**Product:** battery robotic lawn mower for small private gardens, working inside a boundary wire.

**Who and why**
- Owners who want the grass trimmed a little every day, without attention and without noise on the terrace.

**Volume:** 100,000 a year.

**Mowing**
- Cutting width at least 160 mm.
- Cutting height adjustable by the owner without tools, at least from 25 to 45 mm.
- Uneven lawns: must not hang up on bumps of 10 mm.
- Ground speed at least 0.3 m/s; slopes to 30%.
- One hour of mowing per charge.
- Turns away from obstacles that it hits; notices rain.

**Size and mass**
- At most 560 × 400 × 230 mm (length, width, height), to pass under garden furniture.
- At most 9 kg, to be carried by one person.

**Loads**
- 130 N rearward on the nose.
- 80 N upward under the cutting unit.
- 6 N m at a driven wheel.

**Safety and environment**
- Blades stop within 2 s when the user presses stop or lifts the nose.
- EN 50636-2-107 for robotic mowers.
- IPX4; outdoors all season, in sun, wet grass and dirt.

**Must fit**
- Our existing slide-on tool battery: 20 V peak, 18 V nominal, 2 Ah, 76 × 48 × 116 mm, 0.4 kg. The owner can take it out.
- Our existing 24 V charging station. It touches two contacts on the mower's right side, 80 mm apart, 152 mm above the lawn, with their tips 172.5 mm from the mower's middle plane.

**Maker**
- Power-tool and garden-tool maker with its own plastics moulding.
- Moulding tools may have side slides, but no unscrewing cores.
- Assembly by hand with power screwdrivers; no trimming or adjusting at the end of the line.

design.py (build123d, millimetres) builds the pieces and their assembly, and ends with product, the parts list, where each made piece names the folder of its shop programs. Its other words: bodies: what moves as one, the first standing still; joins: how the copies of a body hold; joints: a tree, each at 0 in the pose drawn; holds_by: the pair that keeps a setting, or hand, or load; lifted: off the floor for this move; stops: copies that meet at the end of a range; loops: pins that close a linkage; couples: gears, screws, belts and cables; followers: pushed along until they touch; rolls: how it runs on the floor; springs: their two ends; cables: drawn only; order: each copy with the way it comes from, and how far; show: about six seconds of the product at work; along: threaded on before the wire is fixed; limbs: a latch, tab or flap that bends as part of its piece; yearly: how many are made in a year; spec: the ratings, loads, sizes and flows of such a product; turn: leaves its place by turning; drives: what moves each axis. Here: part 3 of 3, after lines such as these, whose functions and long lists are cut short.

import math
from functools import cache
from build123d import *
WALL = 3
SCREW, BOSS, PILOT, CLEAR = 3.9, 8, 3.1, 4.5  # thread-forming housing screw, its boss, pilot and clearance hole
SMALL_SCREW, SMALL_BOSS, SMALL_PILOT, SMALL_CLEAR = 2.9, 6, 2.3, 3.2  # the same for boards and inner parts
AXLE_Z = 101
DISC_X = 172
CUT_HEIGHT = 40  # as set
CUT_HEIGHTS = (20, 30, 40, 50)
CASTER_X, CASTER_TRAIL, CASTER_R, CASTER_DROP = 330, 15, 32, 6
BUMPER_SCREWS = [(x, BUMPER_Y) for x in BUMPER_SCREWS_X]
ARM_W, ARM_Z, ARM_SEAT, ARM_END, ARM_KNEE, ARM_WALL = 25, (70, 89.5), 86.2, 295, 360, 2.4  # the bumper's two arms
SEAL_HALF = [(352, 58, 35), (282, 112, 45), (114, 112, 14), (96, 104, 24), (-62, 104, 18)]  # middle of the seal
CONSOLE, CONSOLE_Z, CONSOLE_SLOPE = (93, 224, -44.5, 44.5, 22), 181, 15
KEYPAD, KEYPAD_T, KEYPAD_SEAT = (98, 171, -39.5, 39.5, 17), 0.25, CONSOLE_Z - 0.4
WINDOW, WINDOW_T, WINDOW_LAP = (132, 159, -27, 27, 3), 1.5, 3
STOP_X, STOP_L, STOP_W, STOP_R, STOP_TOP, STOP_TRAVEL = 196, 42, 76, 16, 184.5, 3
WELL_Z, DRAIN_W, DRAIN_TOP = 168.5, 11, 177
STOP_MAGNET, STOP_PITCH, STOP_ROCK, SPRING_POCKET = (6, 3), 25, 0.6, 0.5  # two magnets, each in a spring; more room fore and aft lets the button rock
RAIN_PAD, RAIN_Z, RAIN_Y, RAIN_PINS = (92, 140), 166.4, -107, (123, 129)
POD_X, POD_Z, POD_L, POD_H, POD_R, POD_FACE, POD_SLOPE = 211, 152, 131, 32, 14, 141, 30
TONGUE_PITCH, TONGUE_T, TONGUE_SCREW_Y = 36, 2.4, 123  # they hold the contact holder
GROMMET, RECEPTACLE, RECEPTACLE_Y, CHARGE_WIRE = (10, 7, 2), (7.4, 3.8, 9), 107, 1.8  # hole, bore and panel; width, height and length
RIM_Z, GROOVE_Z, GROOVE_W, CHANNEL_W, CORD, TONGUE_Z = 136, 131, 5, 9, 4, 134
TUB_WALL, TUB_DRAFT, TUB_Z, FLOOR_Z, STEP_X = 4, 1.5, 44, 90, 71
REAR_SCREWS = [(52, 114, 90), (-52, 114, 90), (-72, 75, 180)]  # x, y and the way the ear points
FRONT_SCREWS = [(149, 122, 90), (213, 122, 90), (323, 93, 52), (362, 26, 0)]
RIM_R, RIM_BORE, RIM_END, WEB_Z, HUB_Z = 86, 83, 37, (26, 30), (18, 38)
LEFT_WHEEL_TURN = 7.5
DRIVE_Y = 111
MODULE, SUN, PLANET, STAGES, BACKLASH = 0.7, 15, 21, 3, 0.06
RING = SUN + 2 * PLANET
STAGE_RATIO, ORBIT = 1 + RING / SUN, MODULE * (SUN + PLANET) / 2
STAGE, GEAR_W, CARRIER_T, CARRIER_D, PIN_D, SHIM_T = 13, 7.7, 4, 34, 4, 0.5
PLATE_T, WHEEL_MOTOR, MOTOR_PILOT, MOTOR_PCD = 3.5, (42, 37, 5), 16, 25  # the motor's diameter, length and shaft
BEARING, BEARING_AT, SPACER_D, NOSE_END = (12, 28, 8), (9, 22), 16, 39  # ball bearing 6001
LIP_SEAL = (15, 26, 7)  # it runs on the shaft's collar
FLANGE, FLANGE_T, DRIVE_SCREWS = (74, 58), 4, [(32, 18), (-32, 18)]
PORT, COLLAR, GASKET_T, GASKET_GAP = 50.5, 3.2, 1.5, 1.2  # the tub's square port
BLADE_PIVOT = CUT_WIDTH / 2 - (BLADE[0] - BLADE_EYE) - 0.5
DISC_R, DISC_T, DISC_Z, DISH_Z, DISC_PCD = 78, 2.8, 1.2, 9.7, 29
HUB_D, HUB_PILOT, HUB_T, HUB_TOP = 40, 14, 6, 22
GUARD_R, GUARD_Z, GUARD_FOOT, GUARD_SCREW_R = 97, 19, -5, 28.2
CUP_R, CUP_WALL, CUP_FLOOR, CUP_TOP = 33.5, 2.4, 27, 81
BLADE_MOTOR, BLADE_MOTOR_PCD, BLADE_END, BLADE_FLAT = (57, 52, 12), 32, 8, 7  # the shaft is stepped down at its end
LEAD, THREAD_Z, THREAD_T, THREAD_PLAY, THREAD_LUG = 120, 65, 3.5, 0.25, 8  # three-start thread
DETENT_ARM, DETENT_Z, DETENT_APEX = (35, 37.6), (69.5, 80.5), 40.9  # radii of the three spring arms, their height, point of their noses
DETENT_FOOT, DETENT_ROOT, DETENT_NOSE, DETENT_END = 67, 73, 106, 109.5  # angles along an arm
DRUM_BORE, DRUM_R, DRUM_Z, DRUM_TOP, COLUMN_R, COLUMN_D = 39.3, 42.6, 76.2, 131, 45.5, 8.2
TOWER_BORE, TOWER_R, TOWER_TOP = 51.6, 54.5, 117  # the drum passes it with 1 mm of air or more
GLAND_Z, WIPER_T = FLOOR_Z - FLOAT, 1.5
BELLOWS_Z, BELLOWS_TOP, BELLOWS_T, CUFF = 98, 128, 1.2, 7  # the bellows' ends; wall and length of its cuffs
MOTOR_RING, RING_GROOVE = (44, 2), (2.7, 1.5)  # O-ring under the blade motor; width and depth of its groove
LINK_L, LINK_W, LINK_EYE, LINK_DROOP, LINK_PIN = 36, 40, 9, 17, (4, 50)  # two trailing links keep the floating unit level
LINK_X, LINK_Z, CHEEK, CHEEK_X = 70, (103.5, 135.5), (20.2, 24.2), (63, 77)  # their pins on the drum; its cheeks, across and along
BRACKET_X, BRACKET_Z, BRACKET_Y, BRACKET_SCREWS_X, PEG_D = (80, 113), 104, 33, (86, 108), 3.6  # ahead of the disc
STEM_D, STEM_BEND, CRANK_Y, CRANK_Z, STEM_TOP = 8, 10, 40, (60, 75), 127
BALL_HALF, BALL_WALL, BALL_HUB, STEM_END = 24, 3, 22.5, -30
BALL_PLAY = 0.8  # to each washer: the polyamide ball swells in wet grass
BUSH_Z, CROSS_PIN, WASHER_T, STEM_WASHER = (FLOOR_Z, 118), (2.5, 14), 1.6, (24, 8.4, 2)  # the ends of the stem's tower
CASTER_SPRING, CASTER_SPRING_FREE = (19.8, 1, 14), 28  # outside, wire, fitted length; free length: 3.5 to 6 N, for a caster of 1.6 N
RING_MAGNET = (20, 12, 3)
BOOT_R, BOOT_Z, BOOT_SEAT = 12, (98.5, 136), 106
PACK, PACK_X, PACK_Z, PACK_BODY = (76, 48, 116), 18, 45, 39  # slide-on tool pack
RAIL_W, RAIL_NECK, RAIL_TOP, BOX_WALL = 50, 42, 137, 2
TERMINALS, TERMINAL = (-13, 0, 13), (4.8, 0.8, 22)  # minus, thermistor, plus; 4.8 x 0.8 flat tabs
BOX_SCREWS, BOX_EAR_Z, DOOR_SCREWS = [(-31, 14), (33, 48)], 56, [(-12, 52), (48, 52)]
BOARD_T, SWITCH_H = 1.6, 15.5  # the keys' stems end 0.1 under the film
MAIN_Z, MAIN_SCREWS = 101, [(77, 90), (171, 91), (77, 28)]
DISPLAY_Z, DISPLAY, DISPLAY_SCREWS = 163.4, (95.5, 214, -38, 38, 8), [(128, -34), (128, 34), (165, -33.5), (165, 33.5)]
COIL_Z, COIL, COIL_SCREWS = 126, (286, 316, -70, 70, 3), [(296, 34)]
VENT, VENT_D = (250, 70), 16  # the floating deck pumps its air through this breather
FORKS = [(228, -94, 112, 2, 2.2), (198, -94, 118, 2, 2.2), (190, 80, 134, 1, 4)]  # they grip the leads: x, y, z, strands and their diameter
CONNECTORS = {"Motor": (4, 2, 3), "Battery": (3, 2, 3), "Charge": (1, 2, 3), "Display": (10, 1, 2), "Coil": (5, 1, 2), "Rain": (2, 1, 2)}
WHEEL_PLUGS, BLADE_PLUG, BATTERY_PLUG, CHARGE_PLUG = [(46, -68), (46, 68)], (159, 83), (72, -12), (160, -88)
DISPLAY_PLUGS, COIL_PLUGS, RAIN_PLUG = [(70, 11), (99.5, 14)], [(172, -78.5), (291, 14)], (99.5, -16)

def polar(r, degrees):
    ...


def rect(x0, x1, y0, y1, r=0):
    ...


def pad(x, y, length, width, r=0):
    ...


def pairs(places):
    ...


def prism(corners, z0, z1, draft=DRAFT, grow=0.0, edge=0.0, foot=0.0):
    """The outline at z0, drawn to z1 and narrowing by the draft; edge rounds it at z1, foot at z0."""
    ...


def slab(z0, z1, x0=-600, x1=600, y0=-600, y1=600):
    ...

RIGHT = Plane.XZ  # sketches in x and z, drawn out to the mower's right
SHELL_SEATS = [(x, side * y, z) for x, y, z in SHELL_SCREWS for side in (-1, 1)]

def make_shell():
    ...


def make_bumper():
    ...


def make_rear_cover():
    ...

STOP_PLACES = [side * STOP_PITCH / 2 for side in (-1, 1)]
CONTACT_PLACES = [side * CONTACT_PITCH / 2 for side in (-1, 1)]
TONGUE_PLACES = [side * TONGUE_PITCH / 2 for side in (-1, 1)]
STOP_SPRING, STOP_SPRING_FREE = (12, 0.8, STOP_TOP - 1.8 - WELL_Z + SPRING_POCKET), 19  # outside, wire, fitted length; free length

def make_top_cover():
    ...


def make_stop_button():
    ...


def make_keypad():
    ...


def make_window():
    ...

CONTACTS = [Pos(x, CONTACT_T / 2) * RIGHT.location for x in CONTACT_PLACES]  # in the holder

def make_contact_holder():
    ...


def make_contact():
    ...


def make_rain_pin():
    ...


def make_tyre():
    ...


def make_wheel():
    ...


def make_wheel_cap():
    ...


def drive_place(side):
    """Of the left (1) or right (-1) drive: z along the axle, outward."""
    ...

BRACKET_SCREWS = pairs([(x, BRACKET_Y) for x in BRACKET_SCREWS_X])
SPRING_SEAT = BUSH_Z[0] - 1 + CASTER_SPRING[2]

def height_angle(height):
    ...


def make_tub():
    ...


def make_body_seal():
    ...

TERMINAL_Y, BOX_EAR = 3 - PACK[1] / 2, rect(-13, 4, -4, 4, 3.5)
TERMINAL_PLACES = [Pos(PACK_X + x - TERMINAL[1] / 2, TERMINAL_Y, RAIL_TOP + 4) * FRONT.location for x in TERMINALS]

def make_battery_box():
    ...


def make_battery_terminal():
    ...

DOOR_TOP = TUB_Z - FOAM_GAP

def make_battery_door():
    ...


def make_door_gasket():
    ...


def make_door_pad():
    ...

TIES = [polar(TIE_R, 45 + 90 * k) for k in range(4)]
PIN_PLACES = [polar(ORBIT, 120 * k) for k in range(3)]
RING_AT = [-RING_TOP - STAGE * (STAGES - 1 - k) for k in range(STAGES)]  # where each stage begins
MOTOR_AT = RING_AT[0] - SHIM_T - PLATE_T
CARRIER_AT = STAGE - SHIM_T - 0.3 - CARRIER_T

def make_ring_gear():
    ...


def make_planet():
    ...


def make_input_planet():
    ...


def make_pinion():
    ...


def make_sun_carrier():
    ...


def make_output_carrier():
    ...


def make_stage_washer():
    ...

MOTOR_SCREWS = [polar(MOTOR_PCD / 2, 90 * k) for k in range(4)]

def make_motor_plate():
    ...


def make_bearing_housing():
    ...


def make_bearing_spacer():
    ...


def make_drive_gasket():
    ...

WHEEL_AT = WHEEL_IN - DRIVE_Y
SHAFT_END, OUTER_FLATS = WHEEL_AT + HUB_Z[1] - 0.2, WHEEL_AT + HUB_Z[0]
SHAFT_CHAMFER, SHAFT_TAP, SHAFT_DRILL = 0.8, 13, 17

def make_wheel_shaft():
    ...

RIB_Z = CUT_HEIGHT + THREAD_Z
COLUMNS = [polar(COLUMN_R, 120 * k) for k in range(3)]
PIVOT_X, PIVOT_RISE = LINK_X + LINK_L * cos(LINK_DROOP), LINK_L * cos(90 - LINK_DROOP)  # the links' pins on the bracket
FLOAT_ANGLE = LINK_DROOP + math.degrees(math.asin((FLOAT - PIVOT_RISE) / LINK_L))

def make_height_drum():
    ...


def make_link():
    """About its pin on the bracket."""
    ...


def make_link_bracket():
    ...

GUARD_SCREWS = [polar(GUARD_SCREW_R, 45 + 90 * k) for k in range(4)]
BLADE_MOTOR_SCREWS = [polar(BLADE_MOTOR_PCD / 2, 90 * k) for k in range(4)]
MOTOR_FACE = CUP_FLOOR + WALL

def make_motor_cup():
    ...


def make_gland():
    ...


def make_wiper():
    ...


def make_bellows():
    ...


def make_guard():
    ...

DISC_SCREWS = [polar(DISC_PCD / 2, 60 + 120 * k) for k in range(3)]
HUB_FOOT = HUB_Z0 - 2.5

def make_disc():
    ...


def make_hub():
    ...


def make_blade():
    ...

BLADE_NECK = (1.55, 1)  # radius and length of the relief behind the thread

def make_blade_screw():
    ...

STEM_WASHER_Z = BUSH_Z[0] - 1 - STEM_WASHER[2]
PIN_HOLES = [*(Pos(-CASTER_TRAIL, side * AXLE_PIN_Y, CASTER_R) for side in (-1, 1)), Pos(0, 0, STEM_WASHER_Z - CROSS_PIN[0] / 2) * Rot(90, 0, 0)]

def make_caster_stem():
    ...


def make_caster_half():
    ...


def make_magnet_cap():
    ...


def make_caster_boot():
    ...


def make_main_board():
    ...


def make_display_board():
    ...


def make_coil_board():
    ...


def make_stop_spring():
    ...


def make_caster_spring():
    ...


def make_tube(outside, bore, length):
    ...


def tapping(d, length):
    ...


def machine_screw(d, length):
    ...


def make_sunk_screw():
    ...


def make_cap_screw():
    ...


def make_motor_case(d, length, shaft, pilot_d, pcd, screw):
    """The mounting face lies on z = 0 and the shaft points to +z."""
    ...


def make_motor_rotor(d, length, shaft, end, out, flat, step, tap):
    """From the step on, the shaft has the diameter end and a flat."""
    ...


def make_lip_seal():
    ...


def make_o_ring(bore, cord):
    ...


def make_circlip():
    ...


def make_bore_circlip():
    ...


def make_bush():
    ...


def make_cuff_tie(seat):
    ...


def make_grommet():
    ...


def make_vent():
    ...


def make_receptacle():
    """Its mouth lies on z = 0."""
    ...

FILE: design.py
@cache
def make_battery():
    back, rail, top = PACK[1] / 2 - PACK_BODY, -PACK[1] / 2, RAIL_TOP - PACK_Z - 0.5
    with BuildPart() as pack:
        add(prism(rect(-PACK[0] / 2, PACK[0] / 2, back, PACK[1] / 2, 6), 0, PACK[2], 0, edge=4, foot=4))
        add(prism(rect(-RAIL_NECK / 2, RAIL_NECK / 2, rail + 1, back + 1), 14, top, 0))
        add(prism(rect(-RAIL_W / 2, RAIL_W / 2, rail, rail + 5, 1), 18, top, 0))
        add(prism(rect(-14, 14, rail + 2, back + 1, 2), 5, 15, 0))  # latch key
        add([slab(top - 12, top + 1, x - TERMINAL[1] / 2, x + TERMINAL[1] / 2, rail - 1, rail + 6) for x in TERMINALS], mode=Mode.SUBTRACT)
    return pack.part


@cache
def make_insert(d, length):
    with BuildPart() as insert:
        add(Pos(0, 0, -length) * make_tube(d + 1, d, length))
    return insert.part


def socket_size(name):
    """Length, width and height of a board socket, and its height with the plug in it."""
    columns, rows, pitch = CONNECTORS[name]
    return ((columns - 1) * pitch + 6.6, 7.4, 9.9, 17.3) if rows == 2 else ((columns - 1) * pitch + 3.9, 4.5, 6, 8)


def plug_nose(name, grow):
    """One corner is cut off, so that the plug goes in one way only."""
    length, width, height, _ = socket_size(name)
    x, y = width / 2 - 0.7, length / 2 - 0.7
    return prism([(-x, -y, 0), (x, -y, 0), (x, y - 1, 0), (x - 1, y, 0), (-x, y, 0)], 1.5, height, 0, grow)


@cache
def make_socket(name):
    length, width, height, _ = socket_size(name)
    with BuildPart() as socket:
        add(prism(pad(0, 0, width, length), 0, height, 0))
        add(RIGHT * prism([(width / 2, height - 3, 0), (width / 2 + 0.6, height - 3, 0), (width / 2, height - 1, 0)], -1.2, 1.2, 0))  # ramp for the latch
        add(plug_nose(name, 0.05), mode=Mode.SUBTRACT)
    return socket.part


@cache
def make_plug(name):
    length, width, height, mated = socket_size(name)
    x, hook = width / 2, height - 3.05
    latch = [(x + 0.05, hook, 0), (x + 0.5, hook - 1.2, 0), (x + 1.4, hook - 1.2, 0), (x + 1.4, mated, 0), (x - 1, mated, 0), (x - 1, mated - 1, 0), (x + 0.7, mated - 1, 0), (x + 0.7, hook, 0)]
    with BuildPart() as plug:
        add([plug_nose(name, 0), prism(pad(0, 0, width - 0.4, length - 0.4), height, mated, 0), RIGHT * prism(latch, -1.5, 1.5, 0)])
    return plug.part


# ---------------------------------------------------------------- Places

SIDES = {"right": -1, "left": 1}
UPWARD = Rot(180, 0, 0)  # of a screw that is driven from below
CUTTER = Pos(DISC_X, 0, CUT_HEIGHT)
CASTER = Pos(CASTER_X, 0, 0)
CASTER_AXLE = CASTER * Pos(-CASTER_TRAIL, 0, CASTER_R)
BLADES = [CUTTER * Rot(0, 0, 120 * k) * Pos(BLADE_PIVOT, 0, 0) for k in range(3)]
BLADE_MOTOR_PLACE = CUTTER * Pos(0, 0, MOTOR_FACE) * Rot(0, 180, 0)
BLADE_SHAFT = MOTOR_FACE - HUB_FOOT - 0.4
LINKS = [Pos(DISC_X + PIVOT_X, 0, z + PIVOT_RISE) * Rot(0, -LINK_DROOP, 0) * RIGHT.location for z in LINK_Z]
HOLDER = Pos(POD_X, 0, POD_Z) * RIGHT.location
DRIVES = [drive_place(side) for side in SIDES.values()]
MAIN_TOP = MAIN_Z + BOARD_T
SOCKETS = {"Motor": [Pos(*at, MAIN_TOP) for at in (*WHEEL_PLUGS, BLADE_PLUG)], "Battery": [Pos(*BATTERY_PLUG, MAIN_TOP)], "Charge": [Pos(*CHARGE_PLUG, MAIN_TOP)],
           "Display": [Pos(*DISPLAY_PLUGS[0], MAIN_TOP), Pos(*DISPLAY_PLUGS[1], DISPLAY_Z) * UPWARD], "Rain": [Pos(*RAIN_PLUG, DISPLAY_Z) * UPWARD],
           "Coil": [Pos(*COIL_PLUGS[0], MAIN_TOP), Pos(*COIL_PLUGS[1], COIL_Z + BOARD_T)]}


def train_turn(side, stage):
    """How far the carrier of that stage stands turned; stage -1 is the motor."""
    return LEFT_WHEEL_TURN * (side > 0) * STAGE_RATIO ** (STAGES - 1 - stage)


def geared(side, stage, z=0.0):
    return drive_place(side) * Pos(0, 0, z) * Rot(0, 0, train_turn(side, stage))


def planet_place(side, stage, k):
    return geared(side, stage, RING_AT[stage] + 0.15) * Rot(0, 0, 120 * k) * Pos(ORBIT, 0, 0) * Rot(0, 0, -train_turn(side, stage) * RING / PLANET)


def outputs(z):
    return [geared(side, STAGES - 1, z) for side in SIDES.values()]


if __name__ == "__main__":
    assembly = Compound(children=[
        Location() * make_tub(),  # Tub-1
        Location() * make_top_cover(),  # Top cover-1
        Location() * make_rear_cover(),  # Rear cover-1
        Location() * make_shell(),  # Shell-1
        Location() * make_bumper(),  # Bumper-1
        Pos(0, 0, GROOVE_Z + CORD / 2) * make_body_seal(),  # Body seal-1
        Pos(*VENT, FLOOR_Z) * make_vent(),  # Vent-1
        *[Pos(x, y, RIM_Z - WALL) * UPWARD * tapping(SCREW, 13) for x, y in pairs(FRONT_SCREWS)],  # Cover screw
        *[Pos(x, y, RIM_Z - WALL) * UPWARD * tapping(SCREW, 16) for x, y in pairs(REAR_SCREWS)],  # Rear screw
        *[Pos(x, y, z - WALL) * UPWARD * tapping(SCREW, 13) for x, y, z in SHELL_SEATS],  # Shell screw
        *[Pos(x, y, ARM_SEAT) * UPWARD * tapping(SCREW, 13) for x, y in pairs(BUMPER_SCREWS)],  # Bumper screw
        Pos(0, 0, KEYPAD_SEAT) * make_keypad(),  # Keypad-1
        Pos(0, 0, KEYPAD_SEAT - WINDOW_T) * make_window(),  # Window-1
        Pos(STOP_X, 0, 0) * make_stop_button(),  # Stop button-1
        *[Pos(STOP_X + x, 0, WELL_Z - SPRING_POCKET) * make_stop_spring() for x in STOP_PLACES],  # Stop spring
        *[Pos(STOP_X + x, 0, WELL_Z + STOP_TRAVEL + 0.5) * make_tube(STOP_MAGNET[0], 0, STOP_MAGNET[1]) for x in STOP_PLACES],  # Stop magnet
        *[Pos(x, RAIN_Y, RAIN_Z - 0.7) * make_rain_pin() for x in RAIN_PINS],  # Rain pin
        HOLDER * make_contact_holder(),  # Contact holder-1
        *[HOLDER * place * make_contact() for place in CONTACTS],  # Charging contact
        *[Pos(POD_X + x, -TONGUE_SCREW_Y, POD_Z - TONGUE_T / 2) * UPWARD * tapping(SMALL_SCREW, 9.5) for x in TONGUE_PLACES],  # Holder screw
        *[HOLDER * Pos(x, 0, SEAL_HALF[1][1]) * make_grommet() for x in CONTACT_PLACES],  # Grommet
        *[HOLDER * Pos(x, 0, RECEPTACLE_Y) * UPWARD * make_receptacle() for x in CONTACT_PLACES],  # Receptacle
        Pos(0, 0, MAIN_Z) * make_main_board(),  # Main board-1
        Pos(0, 0, DISPLAY_Z) * make_display_board(),  # Display board-1
        Pos(0, 0, COIL_Z) * make_coil_board(),  # Coil board-1
        *[Pos(x, y, MAIN_Z + BOARD_T) * tapping(SMALL_SCREW, 9.5) for x, y in pairs(MAIN_SCREWS)],  # Main board screw
        *[Pos(x, y, DISPLAY_Z) * UPWARD * tapping(SMALL_SCREW, 9.5) for x, y in DISPLAY_SCREWS],  # Display board screw
        *[Pos(x, y, COIL_Z + BOARD_T) * tapping(SMALL_SCREW, 9.5) for x, y in pairs(COIL_SCREWS)],  # Coil board screw
        *[place * make_socket("Motor") for place in SOCKETS["Motor"]],  # Motor socket
        *[place * make_plug("Motor") for place in SOCKETS["Motor"]],  # Motor plug
        *[place * make_socket("Battery") for place in SOCKETS["Battery"]],  # Battery socket
        *[place * make_plug("Battery") for place in SOCKETS["Battery"]],  # Battery plug
        *[place * make_socket("Charge") for place in SOCKETS["Charge"]],  # Charge socket
        *[place * make_plug("Charge") for place in SOCKETS["Charge"]],  # Charge plug
        *[place * make_socket("Display") for place in SOCKETS["Display"]],  # Display socket
        *[place * make_plug("Display") for place in SOCKETS["Display"]],  # Display plug
        *[place * make_socket("Coil") for place in SOCKETS["Coil"]],  # Coil socket
        *[place * make_plug("Coil") for place in SOCKETS["Coil"]],  # Coil plug

        *[place * make_socket("Rain") for place in SOCKETS["Rain"]],  # Rain socket
        *[place * make_plug("Rain") for place in SOCKETS["Rain"]],  # Rain plug
        Location() * make_battery_box(),  # Battery box-1
        *[Pos(x, y, BOX_EAR_Z + 2.5) * tapping(SMALL_SCREW, 9.5) for x, y in pairs(BOX_SCREWS)],  # Box screw
        *[place * make_battery_terminal() for place in TERMINAL_PLACES],  # Battery terminal
        Pos(PACK_X, 0, PACK_Z) * make_battery(),  # Battery-1
        Location() * make_battery_door(),  # Battery door-1
        Pos(0, 0, DOOR_TOP) * make_door_gasket(),  # Door gasket-1
        Pos(PACK_X, 4, DOOR_TOP) * make_door_pad(),  # Door pad-1
        *[Pos(x, y, DOOR_TOP - WALL) * UPWARD * tapping(SCREW, 13) for x, y in pairs(DOOR_SCREWS)],  # Door screw
        *[drive * make_bearing_housing() for drive in DRIVES],  # Bearing housing
        *[drive * Pos(0, 0, -GASKET_T) * make_drive_gasket() for drive in DRIVES],  # Drive gasket
        *[drive * Pos(x, y, FLANGE_T) * tapping(SCREW, 13) for drive in DRIVES for x, y in pairs(DRIVE_SCREWS)],  # Drive screw
        *[drive * Pos(x, y, MOTOR_AT) * UPWARD * make_cap_screw() for drive in DRIVES for x, y in TIES],  # Tie screw
        *[drive * Pos(0, 0, z) * make_tube(BEARING[1], 17.3, BEARING[2]) for drive in DRIVES for z in BEARING_AT],  # Bearing outer ring
        *[drive * Pos(0, 0, z) * make_tube(17.1, BEARING[0], BEARING[2]) for drive in DRIVES for z in BEARING_AT],  # Bearing inner ring
        *[drive * Pos(0, 0, BEARING_AT[0] - 1.2) * make_bore_circlip() for drive in DRIVES],  # Bore circlip
        *[drive * Pos(0, 0, NOSE_END) * UPWARD * make_lip_seal() for drive in DRIVES],  # Lip seal
        *[drive * Pos(0, 0, z) * make_ring_gear() for drive in DRIVES for z in RING_AT],  # Ring gear
        *[drive * Pos(0, 0, z - SHIM_T) * make_stage_washer() for drive in DRIVES for z in RING_AT],  # Stage washer
        *[drive * Pos(0, 0, MOTOR_AT) * make_motor_plate() for drive in DRIVES],  # Motor plate
        *[drive * Pos(x, y, MOTOR_AT + PLATE_T - 0.2) * make_sunk_screw() for drive in DRIVES for x, y in MOTOR_SCREWS],  # Motor screw
        *[drive * Pos(0, 0, MOTOR_AT) * make_motor_case(*WHEEL_MOTOR, MOTOR_PILOT, MOTOR_PCD, 3) for drive in DRIVES],  # Wheel motor
        *[geared(side, -1, MOTOR_AT) * make_motor_rotor(*WHEEL_MOTOR, WHEEL_MOTOR[2], PLATE_T + SHIM_T + 0.1 + GEAR_W, WHEEL_MOTOR[2] - 0.5, PLATE_T + SHIM_T + 0.15, 0) for side in SIDES.values()],  # Wheel motor rotor
        *[geared(side, -1, RING_AT[0] + 0.15) * make_pinion() for side in SIDES.values()],  # Pinion
        *[planet_place(side, 0, k) * make_input_planet() for side in SIDES.values() for k in range(3)],  # Input planet
        *[planet_place(side, stage, k) * make_planet() for side in SIDES.values() for stage in (1, 2) for k in range(3)],  # Planet
        *[geared(side, stage, RING_AT[stage] + CARRIER_AT + CARRIER_T - 12) * Pos(x, y) * make_tube(PIN_D, 0, 12) for side in SIDES.values() for stage in range(STAGES) for x, y in PIN_PLACES],  # Planet pin
        *[geared(side, stage, RING_AT[stage] + CARRIER_AT) * make_sun_carrier() for side in SIDES.values() for stage in (0, 1)],  # Sun carrier
        *[place * make_output_carrier() for place in outputs(RING_AT[-1] + CARRIER_AT)],  # Output carrier
        *[place * make_wheel_shaft() for place in outputs(0)],  # Wheel shaft
        *[place * make_bearing_spacer() for place in outputs(BEARING_AT[0] + BEARING[2])],  # Bearing spacer
        *[place * make_circlip() for place in outputs(BEARING_AT[0] - 1)],  # Circlip
        *[place * make_wheel() for place in outputs(WHEEL_AT)],  # Wheel
        *[place * make_tyre() for place in outputs(WHEEL_AT)],  # Tyre
        *[place * make_wheel_cap() for place in outputs(WHEEL_AT)],  # Wheel cap
        *[place * make_tube(15, 5.3, 1) for place in outputs(WHEEL_AT + HUB_Z[1])],  # Large washer
        *[place * machine_screw(5, 12) for place in outputs(WHEEL_AT + HUB_Z[1] + 1)],  # Wheel screw
        Pos(DISC_X, 0, 0) * make_height_drum(),  # Height drum-1
        Pos(DISC_X, 0, 0) * make_link_bracket(),  # Link bracket-1
        *[Pos(DISC_X + x, y, BRACKET_Z + WALL) * tapping(SCREW, 13) for x, y in BRACKET_SCREWS],  # Bracket screw
        *[place * make_link() for place in LINKS],  # Link
        *[place * Pos(x, 0, -LINK_PIN[1] / 2) * make_tube(LINK_PIN[0], 0, LINK_PIN[1]) for place in LINKS for x in (0, -LINK_L)],  # Link pin
        Pos(DISC_X, 0, 0) * make_gland(),  # Gland-1
        Pos(DISC_X, 0, GLAND_Z) * make_wiper(),  # Wiper-1
        *[Pos(DISC_X + x, y, GLAND_Z - 2.5) * UPWARD * tapping(SMALL_SCREW, 9.5) for x, y in COLUMNS],  # Gland screw
        Pos(DISC_X, 0, 0) * make_bellows(),  # Bellows-1
        *[Pos(DISC_X, 0, z) * Rot(0, 0, -60) * make_cuff_tie(TOWER_R) for z in (BELLOWS_Z + 0.3, BELLOWS_TOP - CUFF + 1)],  # Cuff tie
        CUTTER * make_motor_cup(),  # Motor cup-1
        CUTTER * make_guard(),  # Guard-1
        *[CUTTER * Pos(x, y, GUARD_Z - 2.5) * UPWARD * tapping(SMALL_SCREW, 9.5) for x, y in GUARD_SCREWS],  # Guard screw
        CUTTER * Pos(0, 0, MOTOR_FACE - RING_GROOVE[1] + MOTOR_RING[1] / 2) * make_o_ring(*MOTOR_RING),  # Motor seal-1
        BLADE_MOTOR_PLACE * make_motor_case(*BLADE_MOTOR, 22, BLADE_MOTOR_PCD, 4),  # Blade motor-1
        BLADE_MOTOR_PLACE * make_motor_rotor(*BLADE_MOTOR, BLADE_END, BLADE_SHAFT, BLADE_FLAT, MOTOR_FACE - HUB_TOP, 4),  # Blade motor rotor-1
        *[CUTTER * Pos(x, y, CUP_FLOOR) * UPWARD * machine_screw(4, 8) for x, y in BLADE_MOTOR_SCREWS],  # Blade motor screw
        CUTTER * make_hub(),  # Hub-1
        CUTTER * Pos(0, 0, HUB_FOOT - 1) * make_tube(12, 4.3, 1),  # Hub washer-1
        CUTTER * Pos(0, 0, HUB_FOOT - 1) * UPWARD * machine_screw(4, 10),  # Hub screw-1
        CUTTER * make_disc(),  # Disc-1
        *[CUTTER * Pos(x, y, DISH_Z) * UPWARD * machine_screw(4, 8) for x, y in DISC_SCREWS],  # Disc screw
        *[place * Pos(0, 0, DISC_Z) * UPWARD * make_insert(4, 6) for place in BLADES],  # Blade insert
        *[place * make_blade() for place in BLADES],  # Blade
        *[place * make_blade_screw() for place in BLADES],  # Blade screw
        *[CASTER * Pos(0, 0, z) * turn * make_bush() for z, turn in zip(BUSH_Z, (UPWARD, Location()))],  # Caster bush
        CASTER * make_caster_stem(),  # Caster stem-1
        *[CASTER * hole * Pos(0, 0, -CROSS_PIN[1] / 2) * make_tube(CROSS_PIN[0], 1.5, CROSS_PIN[1]) for hole in PIN_HOLES],  # Cross pin
        *[CASTER_AXLE * Rot(-90 * side, 0, 0) * Pos(0, 0, BALL_HUB + BALL_PLAY) * make_tube(16, 8.4, WASHER_T) for side in (-1, 1)],  # Caster washer
        CASTER * Pos(0, 0, STEM_WASHER_Z) * make_tube(*STEM_WASHER),  # Stem washer-1
        CASTER * Pos(0, 0, STEM_WASHER_Z + STEM_WASHER[2]) * make_caster_spring(),  # Caster spring-1
        *[CASTER_AXLE * Rot(0, 0, turn) * Rot(90, 0, 0) * make_caster_half() for turn in (0, 180)],  # Caster half
        CASTER * make_magnet_cap(),  # Magnet cap-1
        CASTER * Pos(0, 0, STEM_TOP) * make_tube(*RING_MAGNET),  # Lift magnet-1
        CASTER * Pos(0, 0, STEM_TOP + RING_MAGNET[2]) * make_tube(15, 5.3, 1),  # Large washer-3
        CASTER * Pos(0, 0, STEM_TOP + RING_MAGNET[2] + 1) * machine_screw(4, 10),  # Cap screw-1
        CASTER * make_caster_boot(),  # Caster boot-1
        CASTER * Pos(0, 0, BOOT_Z[0] + 1.2) * Rot(0, 0, 180) * make_cuff_tie(BOOT_R),  # Boot tie-1
    ])


# ---------------------------------------------------------------- The product

ORANGE, RED, BLACK, GREY = "#f26a12 plastic", "#d81e1e plastic", "#303032 plastic", "#55575a plastic"
UP, DOWN, AHEAD = [0, 0, 1], [0, 0, -1], [1, 0, 0]


def made(name, material, finish, **more):
    return {name: {"folder": name.lower().replace(" ", "_"), "material": material, "finish": finish, **more}}


def bought(name, material, finish, grams, **more):
    return {"bought": name, "material": material, "finish": finish, "grams": grams, **more}


def tapped(d, pitch, places, z0, z1):
    return [{"male": False, "d": d, "pitch": pitch, "from": [x, y, z0], "to": [x, y, z1]} for x, y in places]


def copies(name, count, first=1):
    return [f"{name}-{first + k}" for k in range(count)]


def share(name, count, n):
    """The copies that belong to drive n: 0 is the right one, 1 the left."""
    return copies(name, count, 1 + n * count)


def planets(n, stage):
    return share("Input planet", 3, n) if stage == 0 else share("Planet", 6, n)[3 * stage - 3:3 * stage]


def pins(n, stage):
    return share("Planet pin", 3, STAGES * n + stage)


def carriers(n):
    return [*share("Sun carrier", 2, n), f"Output carrier-{n + 1}"]


def hinge(name, on, at, axis, **more):
    return {"name": name, "type": "hinge", "on": on, "moves": name, "at": list(at), "axis": axis, **more}


def put(names, way=None, travel=30, **more):
    return {"put": [names] if isinstance(names, str) else names, **({"from": way, "travel": travel} if way else {}), **more}


def group(name, *steps):
    return {"group": name, "steps": list(steps)}


def detent(k):
    """The k-th spring arm of the motor cup."""
    corners = [polar(r, 120 * k + a) for r in DETENT_ARM for a in (DETENT_ROOT + 2.5, 90, DETENT_END + 0.3)] + [polar(DETENT_APEX, 120 * k + a) for a in (DETENT_NOSE, DETENT_END)]
    box = [[pick(x for x, _ in corners), pick(y for _, y in corners), z] for pick, z in ((min, DETENT_Z[0] - 0.1), (max, DETENT_Z[1] + 0.1))]
    return {"name": f"detent {k + 1}", "of": "Motor cup-1", "box": box, "at": list((CUTTER * Pos(*polar(sum(DETENT_ARM) / 2, 120 * k + DETENT_ROOT), DETENT_Z[0])).position), "axis": UP, "range": [0, 4.5]}


def gripped(k, side=0):
    """A strand's way rearward through the k-th fork."""
    x, y, z, _, d = FORKS[k]
    return [(x + step, y + side * d / 2, z) for step in (5, 0, -4)]


def cable(d, finish, start, end, *points):
    """A lead through points (x, y, z) of the chassis or (x, y, z, body), with its direction at both ends."""
    at = [Vector(p[:3]) for p in points]
    ways = [Vector(start), *((b - a).normalized() + (c - b).normalized() for a, b, c in zip(at, at[1:], at[2:])), Vector(end)]
    return {"d": d, "finish": finish, "through": [[(*p, "chassis")[3], list(p[:3]), list(way.normalized())] for p, way in zip(points, ways)]}


BEARING_NAME = "sealed ball bearing 6001-2RS, 12 x 28 x 8"
WHEEL_MOTOR_NAME = "brushless motor 42 x 37, 18 V 20 W 4000 rpm, with Hall sensors"
BLADE_MOTOR_NAME = "brushless motor 57 x 52, 18 V 45 W 2800 rpm, with Hall sensors, sealed 6001 bearings and a shaft stepped from 12 to 8"
bodies, joints, couples, joins, drive_steps, wheel_steps = {}, [], [], [], [], []
# Every machine screw turns or shakes, and carries a patch of medium thread lock
locked = [(["Hub screw-1"], "Blade motor rotor-1"), (["Cap screw-1"], "Caster stem-1"), (copies("Disc screw", 3), "Hub-1"), (copies("Blade motor screw", 4), "Blade motor-1"),
          *(([f"Blade screw-{k}"], f"Blade insert-{k}") for k in (1, 2, 3))]
for n, (hand, side) in enumerate(SIDES.items()):
    one = lambda name: f"{name}-{n + 1}"
    out, inward, axle = [0, side, 0], [0, -side, 0], (0, side * DRIVE_Y, AXLE_Z)
    train = [f"{hand} rotor", f"{hand} first carrier", f"{hand} second carrier", f"{hand} wheel"]
    suns, rings, washers = [one("Pinion"), *carriers(n)], share("Ring gear", STAGES, n), share("Stage washer", STAGES, n)
    outer, inner = share("Bearing outer ring", 2, n), share("Bearing inner ring", 2, n)
    bodies[train[0]] = [one("Wheel motor rotor"), one("Pinion")]
    joints += [hinge(name, "chassis", axle, [0, 1, 0]) for name in train[::-1]]
    stack = []
    for stage in reversed(range(STAGES)):
        carrier, name = carriers(n)[stage], train[stage + 1]
        bodies[name] = [carrier, *pins(n, stage)]
        joins += [[pin, carrier, "press"] for pin in pins(n, stage)]
        for k, planet in enumerate(planets(n, stage)):
            body = f"{hand} planet {STAGES * stage + k + 1}"
            bodies[body] = [planet]
            joints.append(hinge(body, name, planet_place(side, stage, k).position, [0, 1, 0]))
            couples.append({"follows": body, "drive": name, "ratio": -RING / PLANET, "between": [planet, rings[stage]], "planet": True})
        couples.append({"follows": train[stage], "drive": name, "ratio": STAGE_RATIO, "between": [suns[stage], planets(n, stage)[0]], "planet": True})
        stack += [put(rings[stage], inward), group(name, put(carrier), put(pins(n, stage), inward)), put(f"@{name}", inward), put(planets(n, stage), inward), put(washers[stage], inward)]
    bodies[train[-1]] += [*inner, *(one(name) for name in ("Wheel shaft", "Bearing spacer", "Circlip", "Wheel", "Tyre", "Wheel cap", "Large washer", "Wheel screw"))]
    joins += [*([ring, one("Wheel shaft"), "press"] for ring in inner), [one("Lip seal"), one("Bearing housing"), "press"], [one("Bore circlip"), one("Bearing housing"), "snap"],
              [one("Circlip"), one("Wheel shaft"), "snap"], [one("Pinion"), one("Wheel motor rotor"), "glue"], [one("Tyre"), one("Wheel"), "snap"], [one("Wheel cap"), one("Wheel"), "snap"]]
    locked += [(share("Tie screw", 4, n), one("Bearing housing")), (share("Motor screw", 4, n), one("Wheel motor")), ([one("Wheel screw")], one("Wheel shaft"))]
    motor = group(f"{hand} motor", put([one("Wheel motor"), one("Wheel motor rotor")]), put(one("Motor plate"), out), put(share("Motor screw", 4, n), out), put(one("Pinion"), out))
    # The bearings are pressed on by their inner rings, up to the collar; the whole then slides into the housing, up to its shoulder
    spindle = group(f"{hand} shaft", put(one("Wheel shaft")), put([outer[1], inner[1]], inward, 45), put(one("Bearing spacer"), inward), put([outer[0], inner[0]], inward), put(one("Circlip"), inward))
    drive_steps += [group(f"{hand} drive", put(one("Bearing housing")), spindle, put(f"@{hand} shaft", inward, 70), put(one("Bore circlip"), inward), put(one("Lip seal"), out, 40),
                          *stack, motor, put(f"@{hand} motor", inward),
                          put(share("Tie screw", 4, n), inward, 90), put(one("Drive gasket"), inward, 90)),
                    put(f"@{hand} drive", out, 100), put(share("Drive screw", 4, n), out)]
    wheel_steps += [group(f"{hand} tyred wheel", put(one("Wheel")), put(one("Tyre"), out, 45)), put(f"@{hand} tyred wheel", out, 50), put(one("Large washer"), out), put(one("Wheel screw"), out), put(one("Wheel cap"), out)]

ON_BOARD = {"Main": [*copies("Motor socket", 3), "Battery socket-1", "Charge socket-1", "Display socket-1", "Coil socket-1"], "Display": ["Display socket-2", "Rain socket-1"], "Coil": ["Coil socket-2"]}
PLUGS = {board: [socket.replace("socket", "plug") for socket in sockets] for board, sockets in ON_BOARD.items()}
STRANDS = [(1, "grey rubber"), (-1, "black rubber")]  # of a signal lead: 3.3 V with half of the signals, ground with the rest
MOTOR_BACK = CUT_HEIGHT + MOTOR_FACE + BLADE_MOTOR[1]
CHARGE_ENDS = [(POD_X + x, 2 * RECEPTACLE[2] - RECEPTACLE_Y, POD_Z) for x in CONTACT_PLACES]


def mouth(name, k=0, x=0.0, y=0.0):
    """Where a lead leaves the k-th plug of that kind."""
    return tuple((SOCKETS[name][k] * Pos(x, y, socket_size(name)[3])).position)


def fitted(board, way):
    return group(f"{board} board", put(f"{board} board-1"), put(ON_BOARD[board], way))


product = {
    "name": "Robotic lawn mower",
    "yearly": 100000,
    "pieces": {
        **made("Tub", "PP-GF30", BLACK), **made("Top cover", "ASA", BLACK), **made("Rear cover", "ASA", BLACK), **made("Shell", "ASA", ORANGE), **made("Bumper", "PP", BLACK),
        **made("Body seal", "silicone", "grey rubber"), **made("Keypad", "PET", "black plastic"),
        **made("Window", "PC", "#14301c plastic"),  # tinted dark green, and clear to the lit digits
        **made("Stop button", "ASA", RED), **made("Stop spring", "stainless steel 304", "stainless steel"), **made("Rain pin", "stainless steel 304", "stainless steel"),
        **made("Contact holder", "ASA", RED), **made("Charging contact", "brass C260", "nickel"),
        **made("Main board", "FR4", "green plastic"), **made("Display board", "FR4", "green plastic"), **made("Coil board", "FR4", "green plastic"),
        **made("Battery box", "PA6-GF30", BLACK), **made("Battery terminal", "brass C260", "tin"), **made("Battery door", "PA6-GF30", BLACK),
        **made("Door gasket", "foam", "dark grey foam"), **made("Door pad", "foam", "dark grey foam"),  # closed-cell EPDM
        **made("Bearing housing", "aluminium A380", "aluminium"), **made("Drive gasket", "rubber EPDM", "black rubber"), **made("Motor plate", "PA6-GF30", BLACK),
        **made("Ring gear", "sintered steel", "steel"), **made("Stage washer", "stainless steel 304", "stainless steel"), **made("Pinion", "alloy steel 42CrMo4", "steel"),
        **made("Input planet", "acetal (POM)", "white plastic"), **made("Planet", "sintered steel", "steel"), **made("Sun carrier", "sintered steel", "steel"),
        **made("Output carrier", "sintered steel", "steel"), **made("Bearing spacer", "sintered steel", "steel"),
        **made("Wheel shaft", "stainless steel 420", "stainless steel", threads=tapped(5, 0.8, [(0, 0)], SHAFT_END, SHAFT_END - SHAFT_TAP)),
        **made("Wheel", "PP-GF30", BLACK), **made("Tyre", "rubber EPDM", "#262628 rubber"), **made("Wheel cap", "PP", BLACK),
        **made("Height drum", "acetal (POM)", BLACK), **made("Gland", "PA6-GF30", GREY), **made("Wiper", "rubber NBR", "black rubber"), **made("Bellows", "rubber EPDM", "black rubber"),
        **made("Link", "PA6-GF30", GREY), **made("Link bracket", "PA6-GF30", BLACK),
        **made("Motor cup", "PA6-GF30", BLACK), **made("Guard", "PP-GF30", BLACK), **made("Hub", "aluminium 6061-T6", "aluminium"), **made("Disc", "PA6-GF30", BLACK),
        **made("Blade", "stainless steel 420", "stainless steel"),
        **made("Blade screw", "stainless steel 304", "stainless steel", threads=[{"male": True, "d": 4, "pitch": 0.7, "from": [0, 0, DISC_Z + BLADE_NECK[1]], "to": [0, 0, DISC_Z + 6]}]),
        **made("Caster stem", "stainless steel 304", "stainless steel"), **made("Caster half", "PA6", BLACK), **made("Magnet cap", "acetal (POM)", "white plastic"),
        **made("Caster boot", "rubber EPDM", "black rubber"), **made("Caster spring", "stainless steel 304", "stainless steel"),
        **{name: {"bought": f"TAPPING {SCREW}x13", "finish": "black zinc steel"} for name in ("Cover screw", "Shell screw", "Bumper screw", "Door screw", "Drive screw", "Bracket screw")},
        **{name: {"bought": f"TAPPING {SMALL_SCREW}x9.5"} for name in ("Holder screw", "Main board screw", "Display board screw", "Coil board screw", "Box screw", "Gland screw", "Guard screw")},
        "Rear screw": {"bought": f"TAPPING {SCREW}x16", "finish": "black zinc steel"},
        "Tie screw": {"bought": "ISO4762 M3x50"}, "Motor screw": {"bought": "ISO10642 M3x8"}, "Planet pin": {"bought": "ISO2338 4x12"},
        "Bearing outer ring": bought(BEARING_NAME, "steel", "steel", 14), "Bearing inner ring": bought(BEARING_NAME, "steel", "steel", 7),
        "Wheel screw": {"bought": "ISO7045 M5x12"}, "Motor seal": {"bought": "ORING {}x{}".format(*MOTOR_RING)},
        "Blade motor screw": {"bought": "ISO7045 M4x8"}, "Disc screw": {"bought": "ISO7045 M4x8"}, "Hub screw": {"bought": "ISO7045 M4x10"}, "Cap screw": {"bought": "ISO7045 M4x10"},
        "Blade insert": {"bought": "INSERT M4x6"}, "Caster washer": {"bought": "ISO7089 M8"}, "Stop magnet": {"bought": "MAGNET {}x{}".format(*STOP_MAGNET)},
        "Large washer": bought("large washer ISO 7093 M5", "stainless steel", "stainless steel", 1.2),
        "Hub washer": bought("large washer ISO 7093 M4", "stainless steel", "stainless steel", 0.8),
        "Stem washer": bought("large washer ISO 7093 M8", "stainless steel", "stainless steel", 6.2),
        "Link pin": bought("centre-grooved pin ISO 8742 {} x {}, stainless".format(*LINK_PIN), "stainless steel", "stainless steel", 4.9),
        "Bore circlip": bought("bore circlip DIN 472 28 x 1.2, groove 29.4 x 1.3", "spring steel", "blackened spring steel", 1.8, flexible=True),
        "Circlip": bought("shaft circlip DIN 471 12 x 1, groove 11.5 x 1.1", "spring steel", "blackened spring steel", 0.5, flexible=True),
        "Lip seal": bought("rotary shaft seal {} x {} x {}, type AS, nbr".format(*LIP_SEAL), "rubber NBR", "black rubber", 5),
        "Cross pin": bought("slotted spring pin ISO 8752 2.5 x 14, stainless", "stainless spring steel", "stainless steel", 0.3),
        "Caster bush": bought("flanged plain bush 8 x 10 x 10, flange 15, plastic", "filled pa6 with solid lubricant", "dark grey plastic", 0.55),
        "Lift magnet": bought("ring magnet 20 x 12 x 3, magnetised along, neodymium", "neodymium magnet", "nickel", 4.5),
        "Cuff tie": bought("cable tie 4.8 x 430, nylon, 220 N", "pa66", "black plastic", 2.5, flexible=True),
        "Boot tie": bought("cable tie 4.8 x 160, nylon, 220 N", "pa66", "black plastic", 1, flexible=True),
        "Grommet": bought("push-in sealing grommet for a 10 mm hole and a 7 to 8 mm cable, 2 mm panel, IP67", "rubber EPDM", "black rubber", 0.6),
        "Vent": bought("snap-in breather with splash cap and water-repellent mesh for a 16 mm hole, IP54, 20 l/min at 1.2 mbar", "pa66", "black plastic", 2.1),
        "Receptacle": bought("insulated spring receptacle for a 4.8 x 0.8 tab, 0.75 mm2, crimped", "phosphor bronze, tinned, in a nylon sleeve", "red plastic", 0.7),
        "Battery": bought("slide-on lithium-ion tool pack 20 V 2 Ah, five 18650 cells, with protection and thermistor", "PC-ABS", "black plastic", 400),
        **{f"{name} {part}": bought(f"{'Micro-Fit 3.0' if rows == 2 else 'JST PH'} {kind}, {columns * rows} ways, {8 if rows == 2 else 2} A", "nylon with tinned brass contacts", "black plastic" if rows == 2 else "white plastic", 0.2 * columns * rows**2)
           for name, (columns, rows, _) in CONNECTORS.items() for part, kind in (("socket", "board connector"), ("plug", "cable connector with crimp terminals"))},
        "Wheel motor": bought(WHEEL_MOTOR_NAME, "steel", "zinc steel", 230, threads=tapped(3, 0.5, MOTOR_SCREWS, 0, -6.5)),
        "Wheel motor rotor": bought(WHEEL_MOTOR_NAME, "steel", "steel", 60),
        "Blade motor": bought(BLADE_MOTOR_NAME, "steel", "zinc steel", 450, threads=tapped(4, 0.7, BLADE_MOTOR_SCREWS, 0, -6.5)),
        "Blade motor rotor": bought(BLADE_MOTOR_NAME, "steel", "steel", 170, threads=tapped(4, 0.7, [(0, 0)], BLADE_SHAFT, BLADE_SHAFT - 11)),
    },
    "bodies": {
        "chassis": ["Tub-1"],
        **bodies,
        "lower link": ["Link-1", *copies("Link pin", 2)], "upper link": ["Link-2", *copies("Link pin", 2, 3)],
        "deck": ["Height drum-1", "Gland-1", "Wiper-1", *copies("Gland screw", 3), "Cuff tie-2"],
        "cup": ["Motor cup-1", "Guard-1", "Blade motor-1", "Motor seal-1", *copies("Guard screw", 4), *copies("Blade motor screw", 4)],
        "disc": ["Blade motor rotor-1", "Hub-1", "Hub washer-1", "Hub screw-1", "Disc-1", *copies("Disc screw", 3), *copies("Blade insert", 3), *copies("Blade screw", 3)],
        **{f"blade {k}": [f"Blade-{k}"] for k in (1, 2, 3)},
        "caster": ["Caster stem-1", *copies("Cross pin", 3), *copies("Caster washer", 2), "Stem washer-1", "Magnet cap-1", "Lift magnet-1", "Large washer-3", "Cap screw-1"],
        "caster wheel": copies("Caster half", 2),
        "stop": ["Stop button-1", *copies("Stop magnet", 2)],
    },
    "joins": [
        *joins,
        *([socket, f"{board} board-1", "solder"] for board, sockets in ON_BOARD.items() for socket in sockets),
        *([plug, socket, "snap"] for board, sockets in ON_BOARD.items() for plug, socket in zip(PLUGS[board], sockets)),  # the PH plugs hold by friction ribs, not by a latch
        ["Vent-1", "Tub-1", "snap"], ["Window-1", "Top cover-1", "glue"], ["Keypad-1", "Top cover-1", "glue"], ["Keypad-1", "Window-1", "glue"],
        *([magnet, "Stop button-1", "glue"] for magnet in copies("Stop magnet", 2)), *([pin, "Top cover-1", "glue"] for pin in copies("Rain pin", 2)),
        *(join for k in (1, 2) for join in ([f"Grommet-{k}", "Top cover-1", "snap"], ["Contact holder-1", f"Charging contact-{k}", "overmould"], [f"Receptacle-{k}", f"Charging contact-{k}", "press"])),
        *(["Battery box-1", tab, "overmould"] for tab in copies("Battery terminal", 3)),
        ["Door gasket-1", "Battery door-1", "glue"], ["Door pad-1", "Battery door-1", "glue"],
        ["Bellows-1", "Tub-1", "press"], ["Cuff tie-1", "Bellows-1", "tie"], ["Caster boot-1", "Tub-1", "press"], ["Boot tie-1", "Caster boot-1", "tie"],
        ["Cuff tie-2", "Height drum-1", "tie"],  # with the bellows' upper cuff under it
        *([pin, f"Link-{k + 1}", "press"] for k in range(2) for pin in share("Link pin", 2, k)),  # the ridges of their middle third bite into the link
        *([insert, "Disc-1", "press"] for insert in copies("Blade insert", 3)),  # knurled, and melted in
        *([screw, seat, "glue"] for screws, seat in locked for screw in screws),  # thread lock, which a driver can undo
        *([bush, "Tub-1", "press"] for bush in copies("Caster bush", 2)), *([pin, "Caster stem-1", "press"] for pin in copies("Cross pin", 3)),  # oversize as sold, drawn as fitted
        ["Caster half-1", "Caster half-2", "weld"],  # ultrasonic, on a ridge that melts away
    ],
    "joints": [
        *joints,
        {**hinge("float", "chassis", LINKS[0].position, [0, 1, 0], range=[0, FLOAT_ANGLE]), "moves": "lower link"},
        hinge("upper link", "chassis", LINKS[1].position, [0, 1, 0]),
        hinge("deck", "lower link", (DISC_X + LINK_X, 0, LINK_Z[0]), [0, 1, 0]),
        {"name": "height", "type": "screw", "on": "deck", "moves": "cup", "at": [DISC_X, 0, RIB_Z], "axis": UP, "pitch": LEAD,
         "range": [height_angle(CUT_HEIGHTS[0]), height_angle(CUT_HEIGHTS[-1])], "holds_by": ["Motor cup-1", "Height drum-1"]},
        hinge("disc", "cup", CUTTER.position, UP),
        *(hinge(f"blade {k + 1}", "disc", place.position, UP) for k, place in enumerate(BLADES)),
        # The caster swivels without end
        {"name": "caster", "type": "turn-slide", "on": "chassis", "moves": "caster", "at": [CASTER_X, 0, BUSH_Z[0]], "axis": UP, "range": {"slide": [-CASTER_DROP, 0], "turn": [-180, 180]}, "holds_by": "load", "lifted": True},
        hinge("caster wheel", "caster", CASTER_AXLE.position, [0, 1, 0]),
        {"name": "stop", "type": "slide", "on": "chassis", "moves": "stop", "at": [STOP_X, 0, STOP_TOP], "axis": DOWN, "range": [0, STOP_TRAVEL]},
    ],
    "loops": [{"between": ["upper link", "deck"], "at": [DISC_X + LINK_X, 0, LINK_Z[1]], "axis": [0, 1, 0]}],
    "stops": [
        {"joint": "float", "at": 0, "between": ["Height drum-1", "Tub-1"]}, {"joint": "float", "at": FLOAT_ANGLE, "between": ["Gland-1", "Tub-1"]},
        {"joint": "height", "at": height_angle(CUT_HEIGHTS[0]), "between": ["Motor cup-1", "Height drum-1"]}, {"joint": "height", "at": height_angle(CUT_HEIGHTS[-1]), "between": ["Guard-1", "Gland-1"]},
        {"joint": "caster.slide", "at": -CASTER_DROP, "between": ["Magnet cap-1", "Caster bush-2"]}, {"joint": "caster.slide", "at": 0, "between": ["Stem washer-1", "Caster bush-1"]},
        {"joint": "stop", "at": 0, "between": ["right catch", "Top cover-1"]}, {"joint": "stop", "at": STOP_TRAVEL, "between": ["Stop button-1", "Top cover-1"]},
    ],
    "couples": couples,
    "limbs": [*(detent(k) for k in range(3)),
              *({"name": f"{hand} catch", "of": "Stop button-1", "box": [[-4.5, side * STOP_W / 2 - 3, WELL_Z], [4.5, side * STOP_W / 2 + 3, CONSOLE_Z - 0.4]],
                 "at": [STOP_X, side * (STOP_W / 2 - 1), CONSOLE_Z - 0.4], "axis": [-side, 0, 0], "range": [0, 6]} for hand, side in SIDES.items())],
    "followers": [{"joint": f"detent {k}", "between": ["Motor cup-1", "Height drum-1"], "toward": -1} for k in (1, 2, 3)],
    "springs": [*({"copy": f"Stop spring-{k}", "from": ["chassis", [STOP_X + x, 0, WELL_Z - SPRING_POCKET]], "to": ["stop", [STOP_X + x, 0, WELL_Z - SPRING_POCKET + STOP_SPRING[2]]]} for k, x in enumerate(STOP_PLACES, 1)),
                {"copy": "Caster spring-1", "from": ["chassis", [CASTER_X, 0, SPRING_SEAT]], "to": ["caster", [CASTER_X, 0, SPRING_SEAT - CASTER_SPRING[2]]]},
                {"copy": "Bellows-1", "from": ["chassis", [DISC_X, 0, BELLOWS_Z]], "to": ["deck", [DISC_X, 0, BELLOWS_TOP]]}],  # it only stretches; weight brings the deck back
    "rolls": {"along": AHEAD, "wheels": [["right wheel", "Tyre-1"], ["left wheel", "Tyre-2"], ["caster wheel", "Caster half-1", "Caster half-2"]]},
    "drives": [*({"joint": f"{hand} wheel", "by": [f"Wheel motor-{n + 1}", f"Wheel motor rotor-{n + 1}"], "rated": 3, "peak": 6, "speed": 216} for n, hand in enumerate(SIDES)),
               {"joint": "disc", "by": ["Blade motor-1", "Blade motor rotor-1"], "rated": 0.15, "peak": 0.25, "speed": 16800}],

    # Rails: the pack, 15 to 21 V, comes in by the battery plug and a 10 A fuse. The on/off key turns on a P-channel switch, which the controller then holds; off, the pack gives under 0.2 mA.
    #   VBAT, behind that switch, feeds the three bridges; 12 V 0.1 A the blade's gate drivers; 5 V 1 A (step-down converter) the motors' Hall sensors, the gates and the buzzer;
    #   3.3 V 0.6 A feeds controller, latch, radio, inertial sensor, display board and coil board.
    #   The station's 24 V comes in by the two charging contacts, a 3 A fuse and a diode. A BQ24650 charges the pack at 1.5 A to 21.0 V and watches its thermistor, also if the mower is off or flat.
    # Wheel motors: 1.1 A rated, 2.2 A peak, 3.8 A when shorted at full speed, each on an L6234 (5 A). Blade motor: 2.9 A rated, 4.8 A peak, 15 A for 0.1 s when shorted,
    #   on six 9 milliohm MOSFETs that lose 0.3 W in all. Each motor has one lead of three 0.5 mm2 phases and five Hall wires, whose counts also give the distance run.
    # Stop button: two magnets over two Hall sensors, each with a window comparator of its own, by the display lead. A press of 0.8 mm, a lost magnet or a broken wire means stop.
    # Lift sensor and the two boundary coils: on the coil board, by the coil lead. Rain pins: two wires to the display board.
    # Either stop channel, a lift of 0.5 s or the watchdog clears a latch, which only the START key sets again. While it is clear, gates hold all three bridges on their low sides,
    #   whatever the controller does: the shorted windings stop the disc in 0.5 s and brake the wheels.
    # The leads to the lid have loops that let it stand 130 mm over the tub while they are plugged in.
    "cables": [
        *(cable(2, colour, UP, DOWN, (PACK_X + x, TERMINAL_Y, RAIL_TOP + 12), (PACK_X + x + 8, TERMINAL_Y - 2 * k, 158 - 2 * k), (60, TERMINAL_Y - 2 * k, 155 - 2 * k), (71, -12 - 4 * k, 138), mouth("Battery", y=3 - 3 * k))
          for k, (x, colour) in enumerate(zip(TERMINALS, ("black rubber", "white rubber", "red rubber")))),
        *(cable(4, "black rubber", (1, 0, 1.3), DOWN, (12.8, side * 38, AXLE_Z + 16.7), (29, side * 46, 131), (42, side * 62, 130), mouth("Motor", n)) for n, side in enumerate(SIDES.values())),
        cable(4, "black rubber", UP, DOWN, (DISC_X + 14, 0, MOTOR_BACK, "cup"), (DISC_X + 14, 12, MOTOR_BACK + 14, "cup"), (DISC_X + 24, 42, DRUM_TOP + 9, "deck"), (214, 60, 140), (211, 77, 136),
              *gripped(2), (168, 82, 133), mouth("Motor", 2)),
        *(cable(2.4, colour, DOWN, DOWN, mouth("Display", 1, y=4 * k), (99 + 1.5 * k, 27, 144 - k), (106 + 1.5 * k, 55, 140), (110 + 1.5 * k, 82, 137), (96, 97 + 1.5 * k, 135), (78 - 1.5 * k, 86, 132),
                (72 - 1.5 * k, 55, 128), (70, 25, 124 + 1.5 * k), mouth("Display", y=-4 * k)) for k, colour in STRANDS),
        *(cable(2.2, colour, UP, DOWN, mouth("Coil", 1, y=2 * k), (293, 2, 144 + 1.3 * k), (292 + 1.3 * k, -45, 141), (276 + k, -76 - k, 126), (250, -92 - 1.3 * k, 113), *gripped(0, -k), *gripped(1, -k),
                (181, -86 - 1.5 * k, 123), mouth("Coil", y=-2 * k)) for k, colour in STRANDS),
        cable(CHARGE_WIRE, "red rubber", (0, 1, 0), DOWN, CHARGE_ENDS[0], (180, -76, 150), (215, -70, 148), (248, -64, 143), (262, -72, 134), (250, -83, 129), (215, -86, 130), (172, -90, 133), mouth("Charge", x=-1.5)),
        cable(CHARGE_WIRE, "black rubber", (0, 1, 0), DOWN, CHARGE_ENDS[1], (251, -74, 151), (238, -60, 148), (222, -66, 142), (232, -74, 138), (258, -77, 139), (266, -86, 136), (252, -94, 133), (215, -92, 131),
              (173, -87, 130), mouth("Charge", x=1.5)),
        *(cable(1.2, "white rubber", DOWN, UP, (x, RAIN_Y, RAIN_Z - 9.7), (x - 3, RAIN_Y + 9, 149), (108 + 2 * k, -55, 146), (100, -24 + 2 * k, 147), mouth("Rain", y=1 - 2 * k)) for k, x in enumerate(RAIN_PINS)),
    ],
    "order": [
        put("Tub-1"), put("Vent-1", DOWN), put("Caster bush-1", DOWN), put("Caster bush-2", UP),
        group("battery socket", put("Battery box-1"), put(copies("Battery terminal", 3), UP)),  # they come out of the mould as one
        put("@battery socket", UP, 100), put(copies("Box screw", 4), UP, 120),
        *drive_steps,
        group("float", put("Height drum-1"), put("Bellows-1", DOWN, 60), put(copies("Link", 2), AHEAD), put(["Link pin-2", "Link pin-4"], [0, 1, 0], 60),
              put("Link bracket-1", AHEAD, 45), put(["Link pin-1", "Link pin-3"], [0, 1, 0], 60)),
        put("@float", UP, 70), put(copies("Bracket screw", 4), UP, 60), put(copies("Cuff tie", 2), in_place="tied"),
        group("spindle", put("Motor cup-1"), put("Motor seal-1", UP, 60), put(["Blade motor-1", "Blade motor rotor-1"], UP, 70), put(copies("Blade motor screw", 4), DOWN)),
        put("@spindle", UP, 80, lead=LEAD, at=[DISC_X, 0, RIB_Z]), put("Wiper-1", DOWN), put("Gland-1", DOWN), put(copies("Gland screw", 3), DOWN), put("Guard-1", DOWN), put(copies("Guard screw", 4), DOWN),
        group("caster", put("Caster stem-1"), put("Cross pin-3", [0, -1, 0]), put("Stem washer-1", UP, 45), put("Caster spring-1", UP, 45), put("Cross pin-2", DOWN), put("Caster washer-2", [0, -1, 0], 60),
              group("ball", put("Caster half-1"), put("Caster half-2", [0, 1, 0])), put("@ball", [0, -1, 0], 60), put("Caster washer-1", [0, -1, 0]), put("Cross pin-1", DOWN)),
        put("@caster", DOWN, 50), put("Magnet cap-1", UP), put("Lift magnet-1", UP), put("Large washer-3", UP), put("Cap screw-1", UP), put("Caster boot-1", UP, 45), put("Boot tie-1", in_place="tied"),
        fitted("Main", UP), put("@Main board", UP, 70), put(copies("Main board screw", 6), UP, 50), fitted("Coil", UP), put("@Coil board", UP), put(copies("Coil board screw", 2), UP),
        put(PLUGS["Main"] + PLUGS["Coil"], UP), put("Body seal-1", UP),
        group("lid", put("Top cover-1"), put("Window-1", UP), put("Keypad-1", UP), fitted("Display", DOWN), put("@Display board", DOWN, 60),
              put(copies("Display board screw", 4), DOWN, 60), put(PLUGS["Display"], DOWN),
              put(copies("Rain pin", 2), UP), put(copies("Grommet", 2), [0, -1, 0], 40), put(copies("Receptacle", 2), DOWN),
              put(copies("Stop spring", 2), UP), group("button", put("Stop button-1"), put(copies("Stop magnet", 2), DOWN)), put("@button", UP)),
        put("@lid", UP, 130), put(copies("Cover screw", 8), DOWN, 100), put("Rear cover-1", UP, 110), put(copies("Rear screw", 6), DOWN, 100),
        put("Bumper-1", AHEAD, 120), put(copies("Bumper screw", 4), DOWN, 60), put("Shell-1", UP, 160), put(copies("Shell screw", 4), DOWN, 80),
        group("charging plug", put("Contact holder-1"), put(copies("Charging contact", 2), [0, -1, 0], 80)),  # they come out of the mould as one
        put("@charging plug", [0, -1, 0], 80), put(copies("Holder screw", 2), DOWN, 120),
        *wheel_steps,
        put("Hub-1", DOWN), put("Hub washer-1", DOWN), put("Hub screw-1", DOWN), group("bare disc", put("Disc-1"), put(copies("Blade insert", 3), DOWN)), put("@bare disc", DOWN),
        put(copies("Disc screw", 3), DOWN), put(copies("Blade", 3), DOWN), put(copies("Blade screw", 3), DOWN),
        put("Battery-1", DOWN, 130), group("door", put("Battery door-1"), put(["Door gasket-1", "Door pad-1"], UP)), put("@door", DOWN), put(copies("Door screw", 4), DOWN),
    ],
    "show": [
        {"move": {"height": height_angle(CUT_HEIGHTS[0])}, "seconds": 1},
        {"move": {"roll": 500, "disc": 2160}, "seconds": 2.5, "steady": True},
        {"move": {"roll": 700, "disc": 3240, "float": FLOAT_ANGLE}, "seconds": 1, "steady": True},
        {"move": {"roll": 900, "disc": 4320, "float": 0}, "seconds": 1, "steady": True},
        {"move": {"stop": STOP_TRAVEL}, "seconds": 0.4}, {"move": {"stop": 0, "height": 0}, "seconds": 0.6},
    ],
    "spec": {"size": [507, 361, 205], "grams": 8000, "volts": 20, "run_hours": 1,
             "ip": 44,
             "loads": [{"on": "Bumper-1", "newtons": 130, "way": [-1, 0, 0]}, {"on": "Guard-1", "newtons": 80, "way": UP}, {"joint": "right wheel", "newton_metres": 6}]},
}
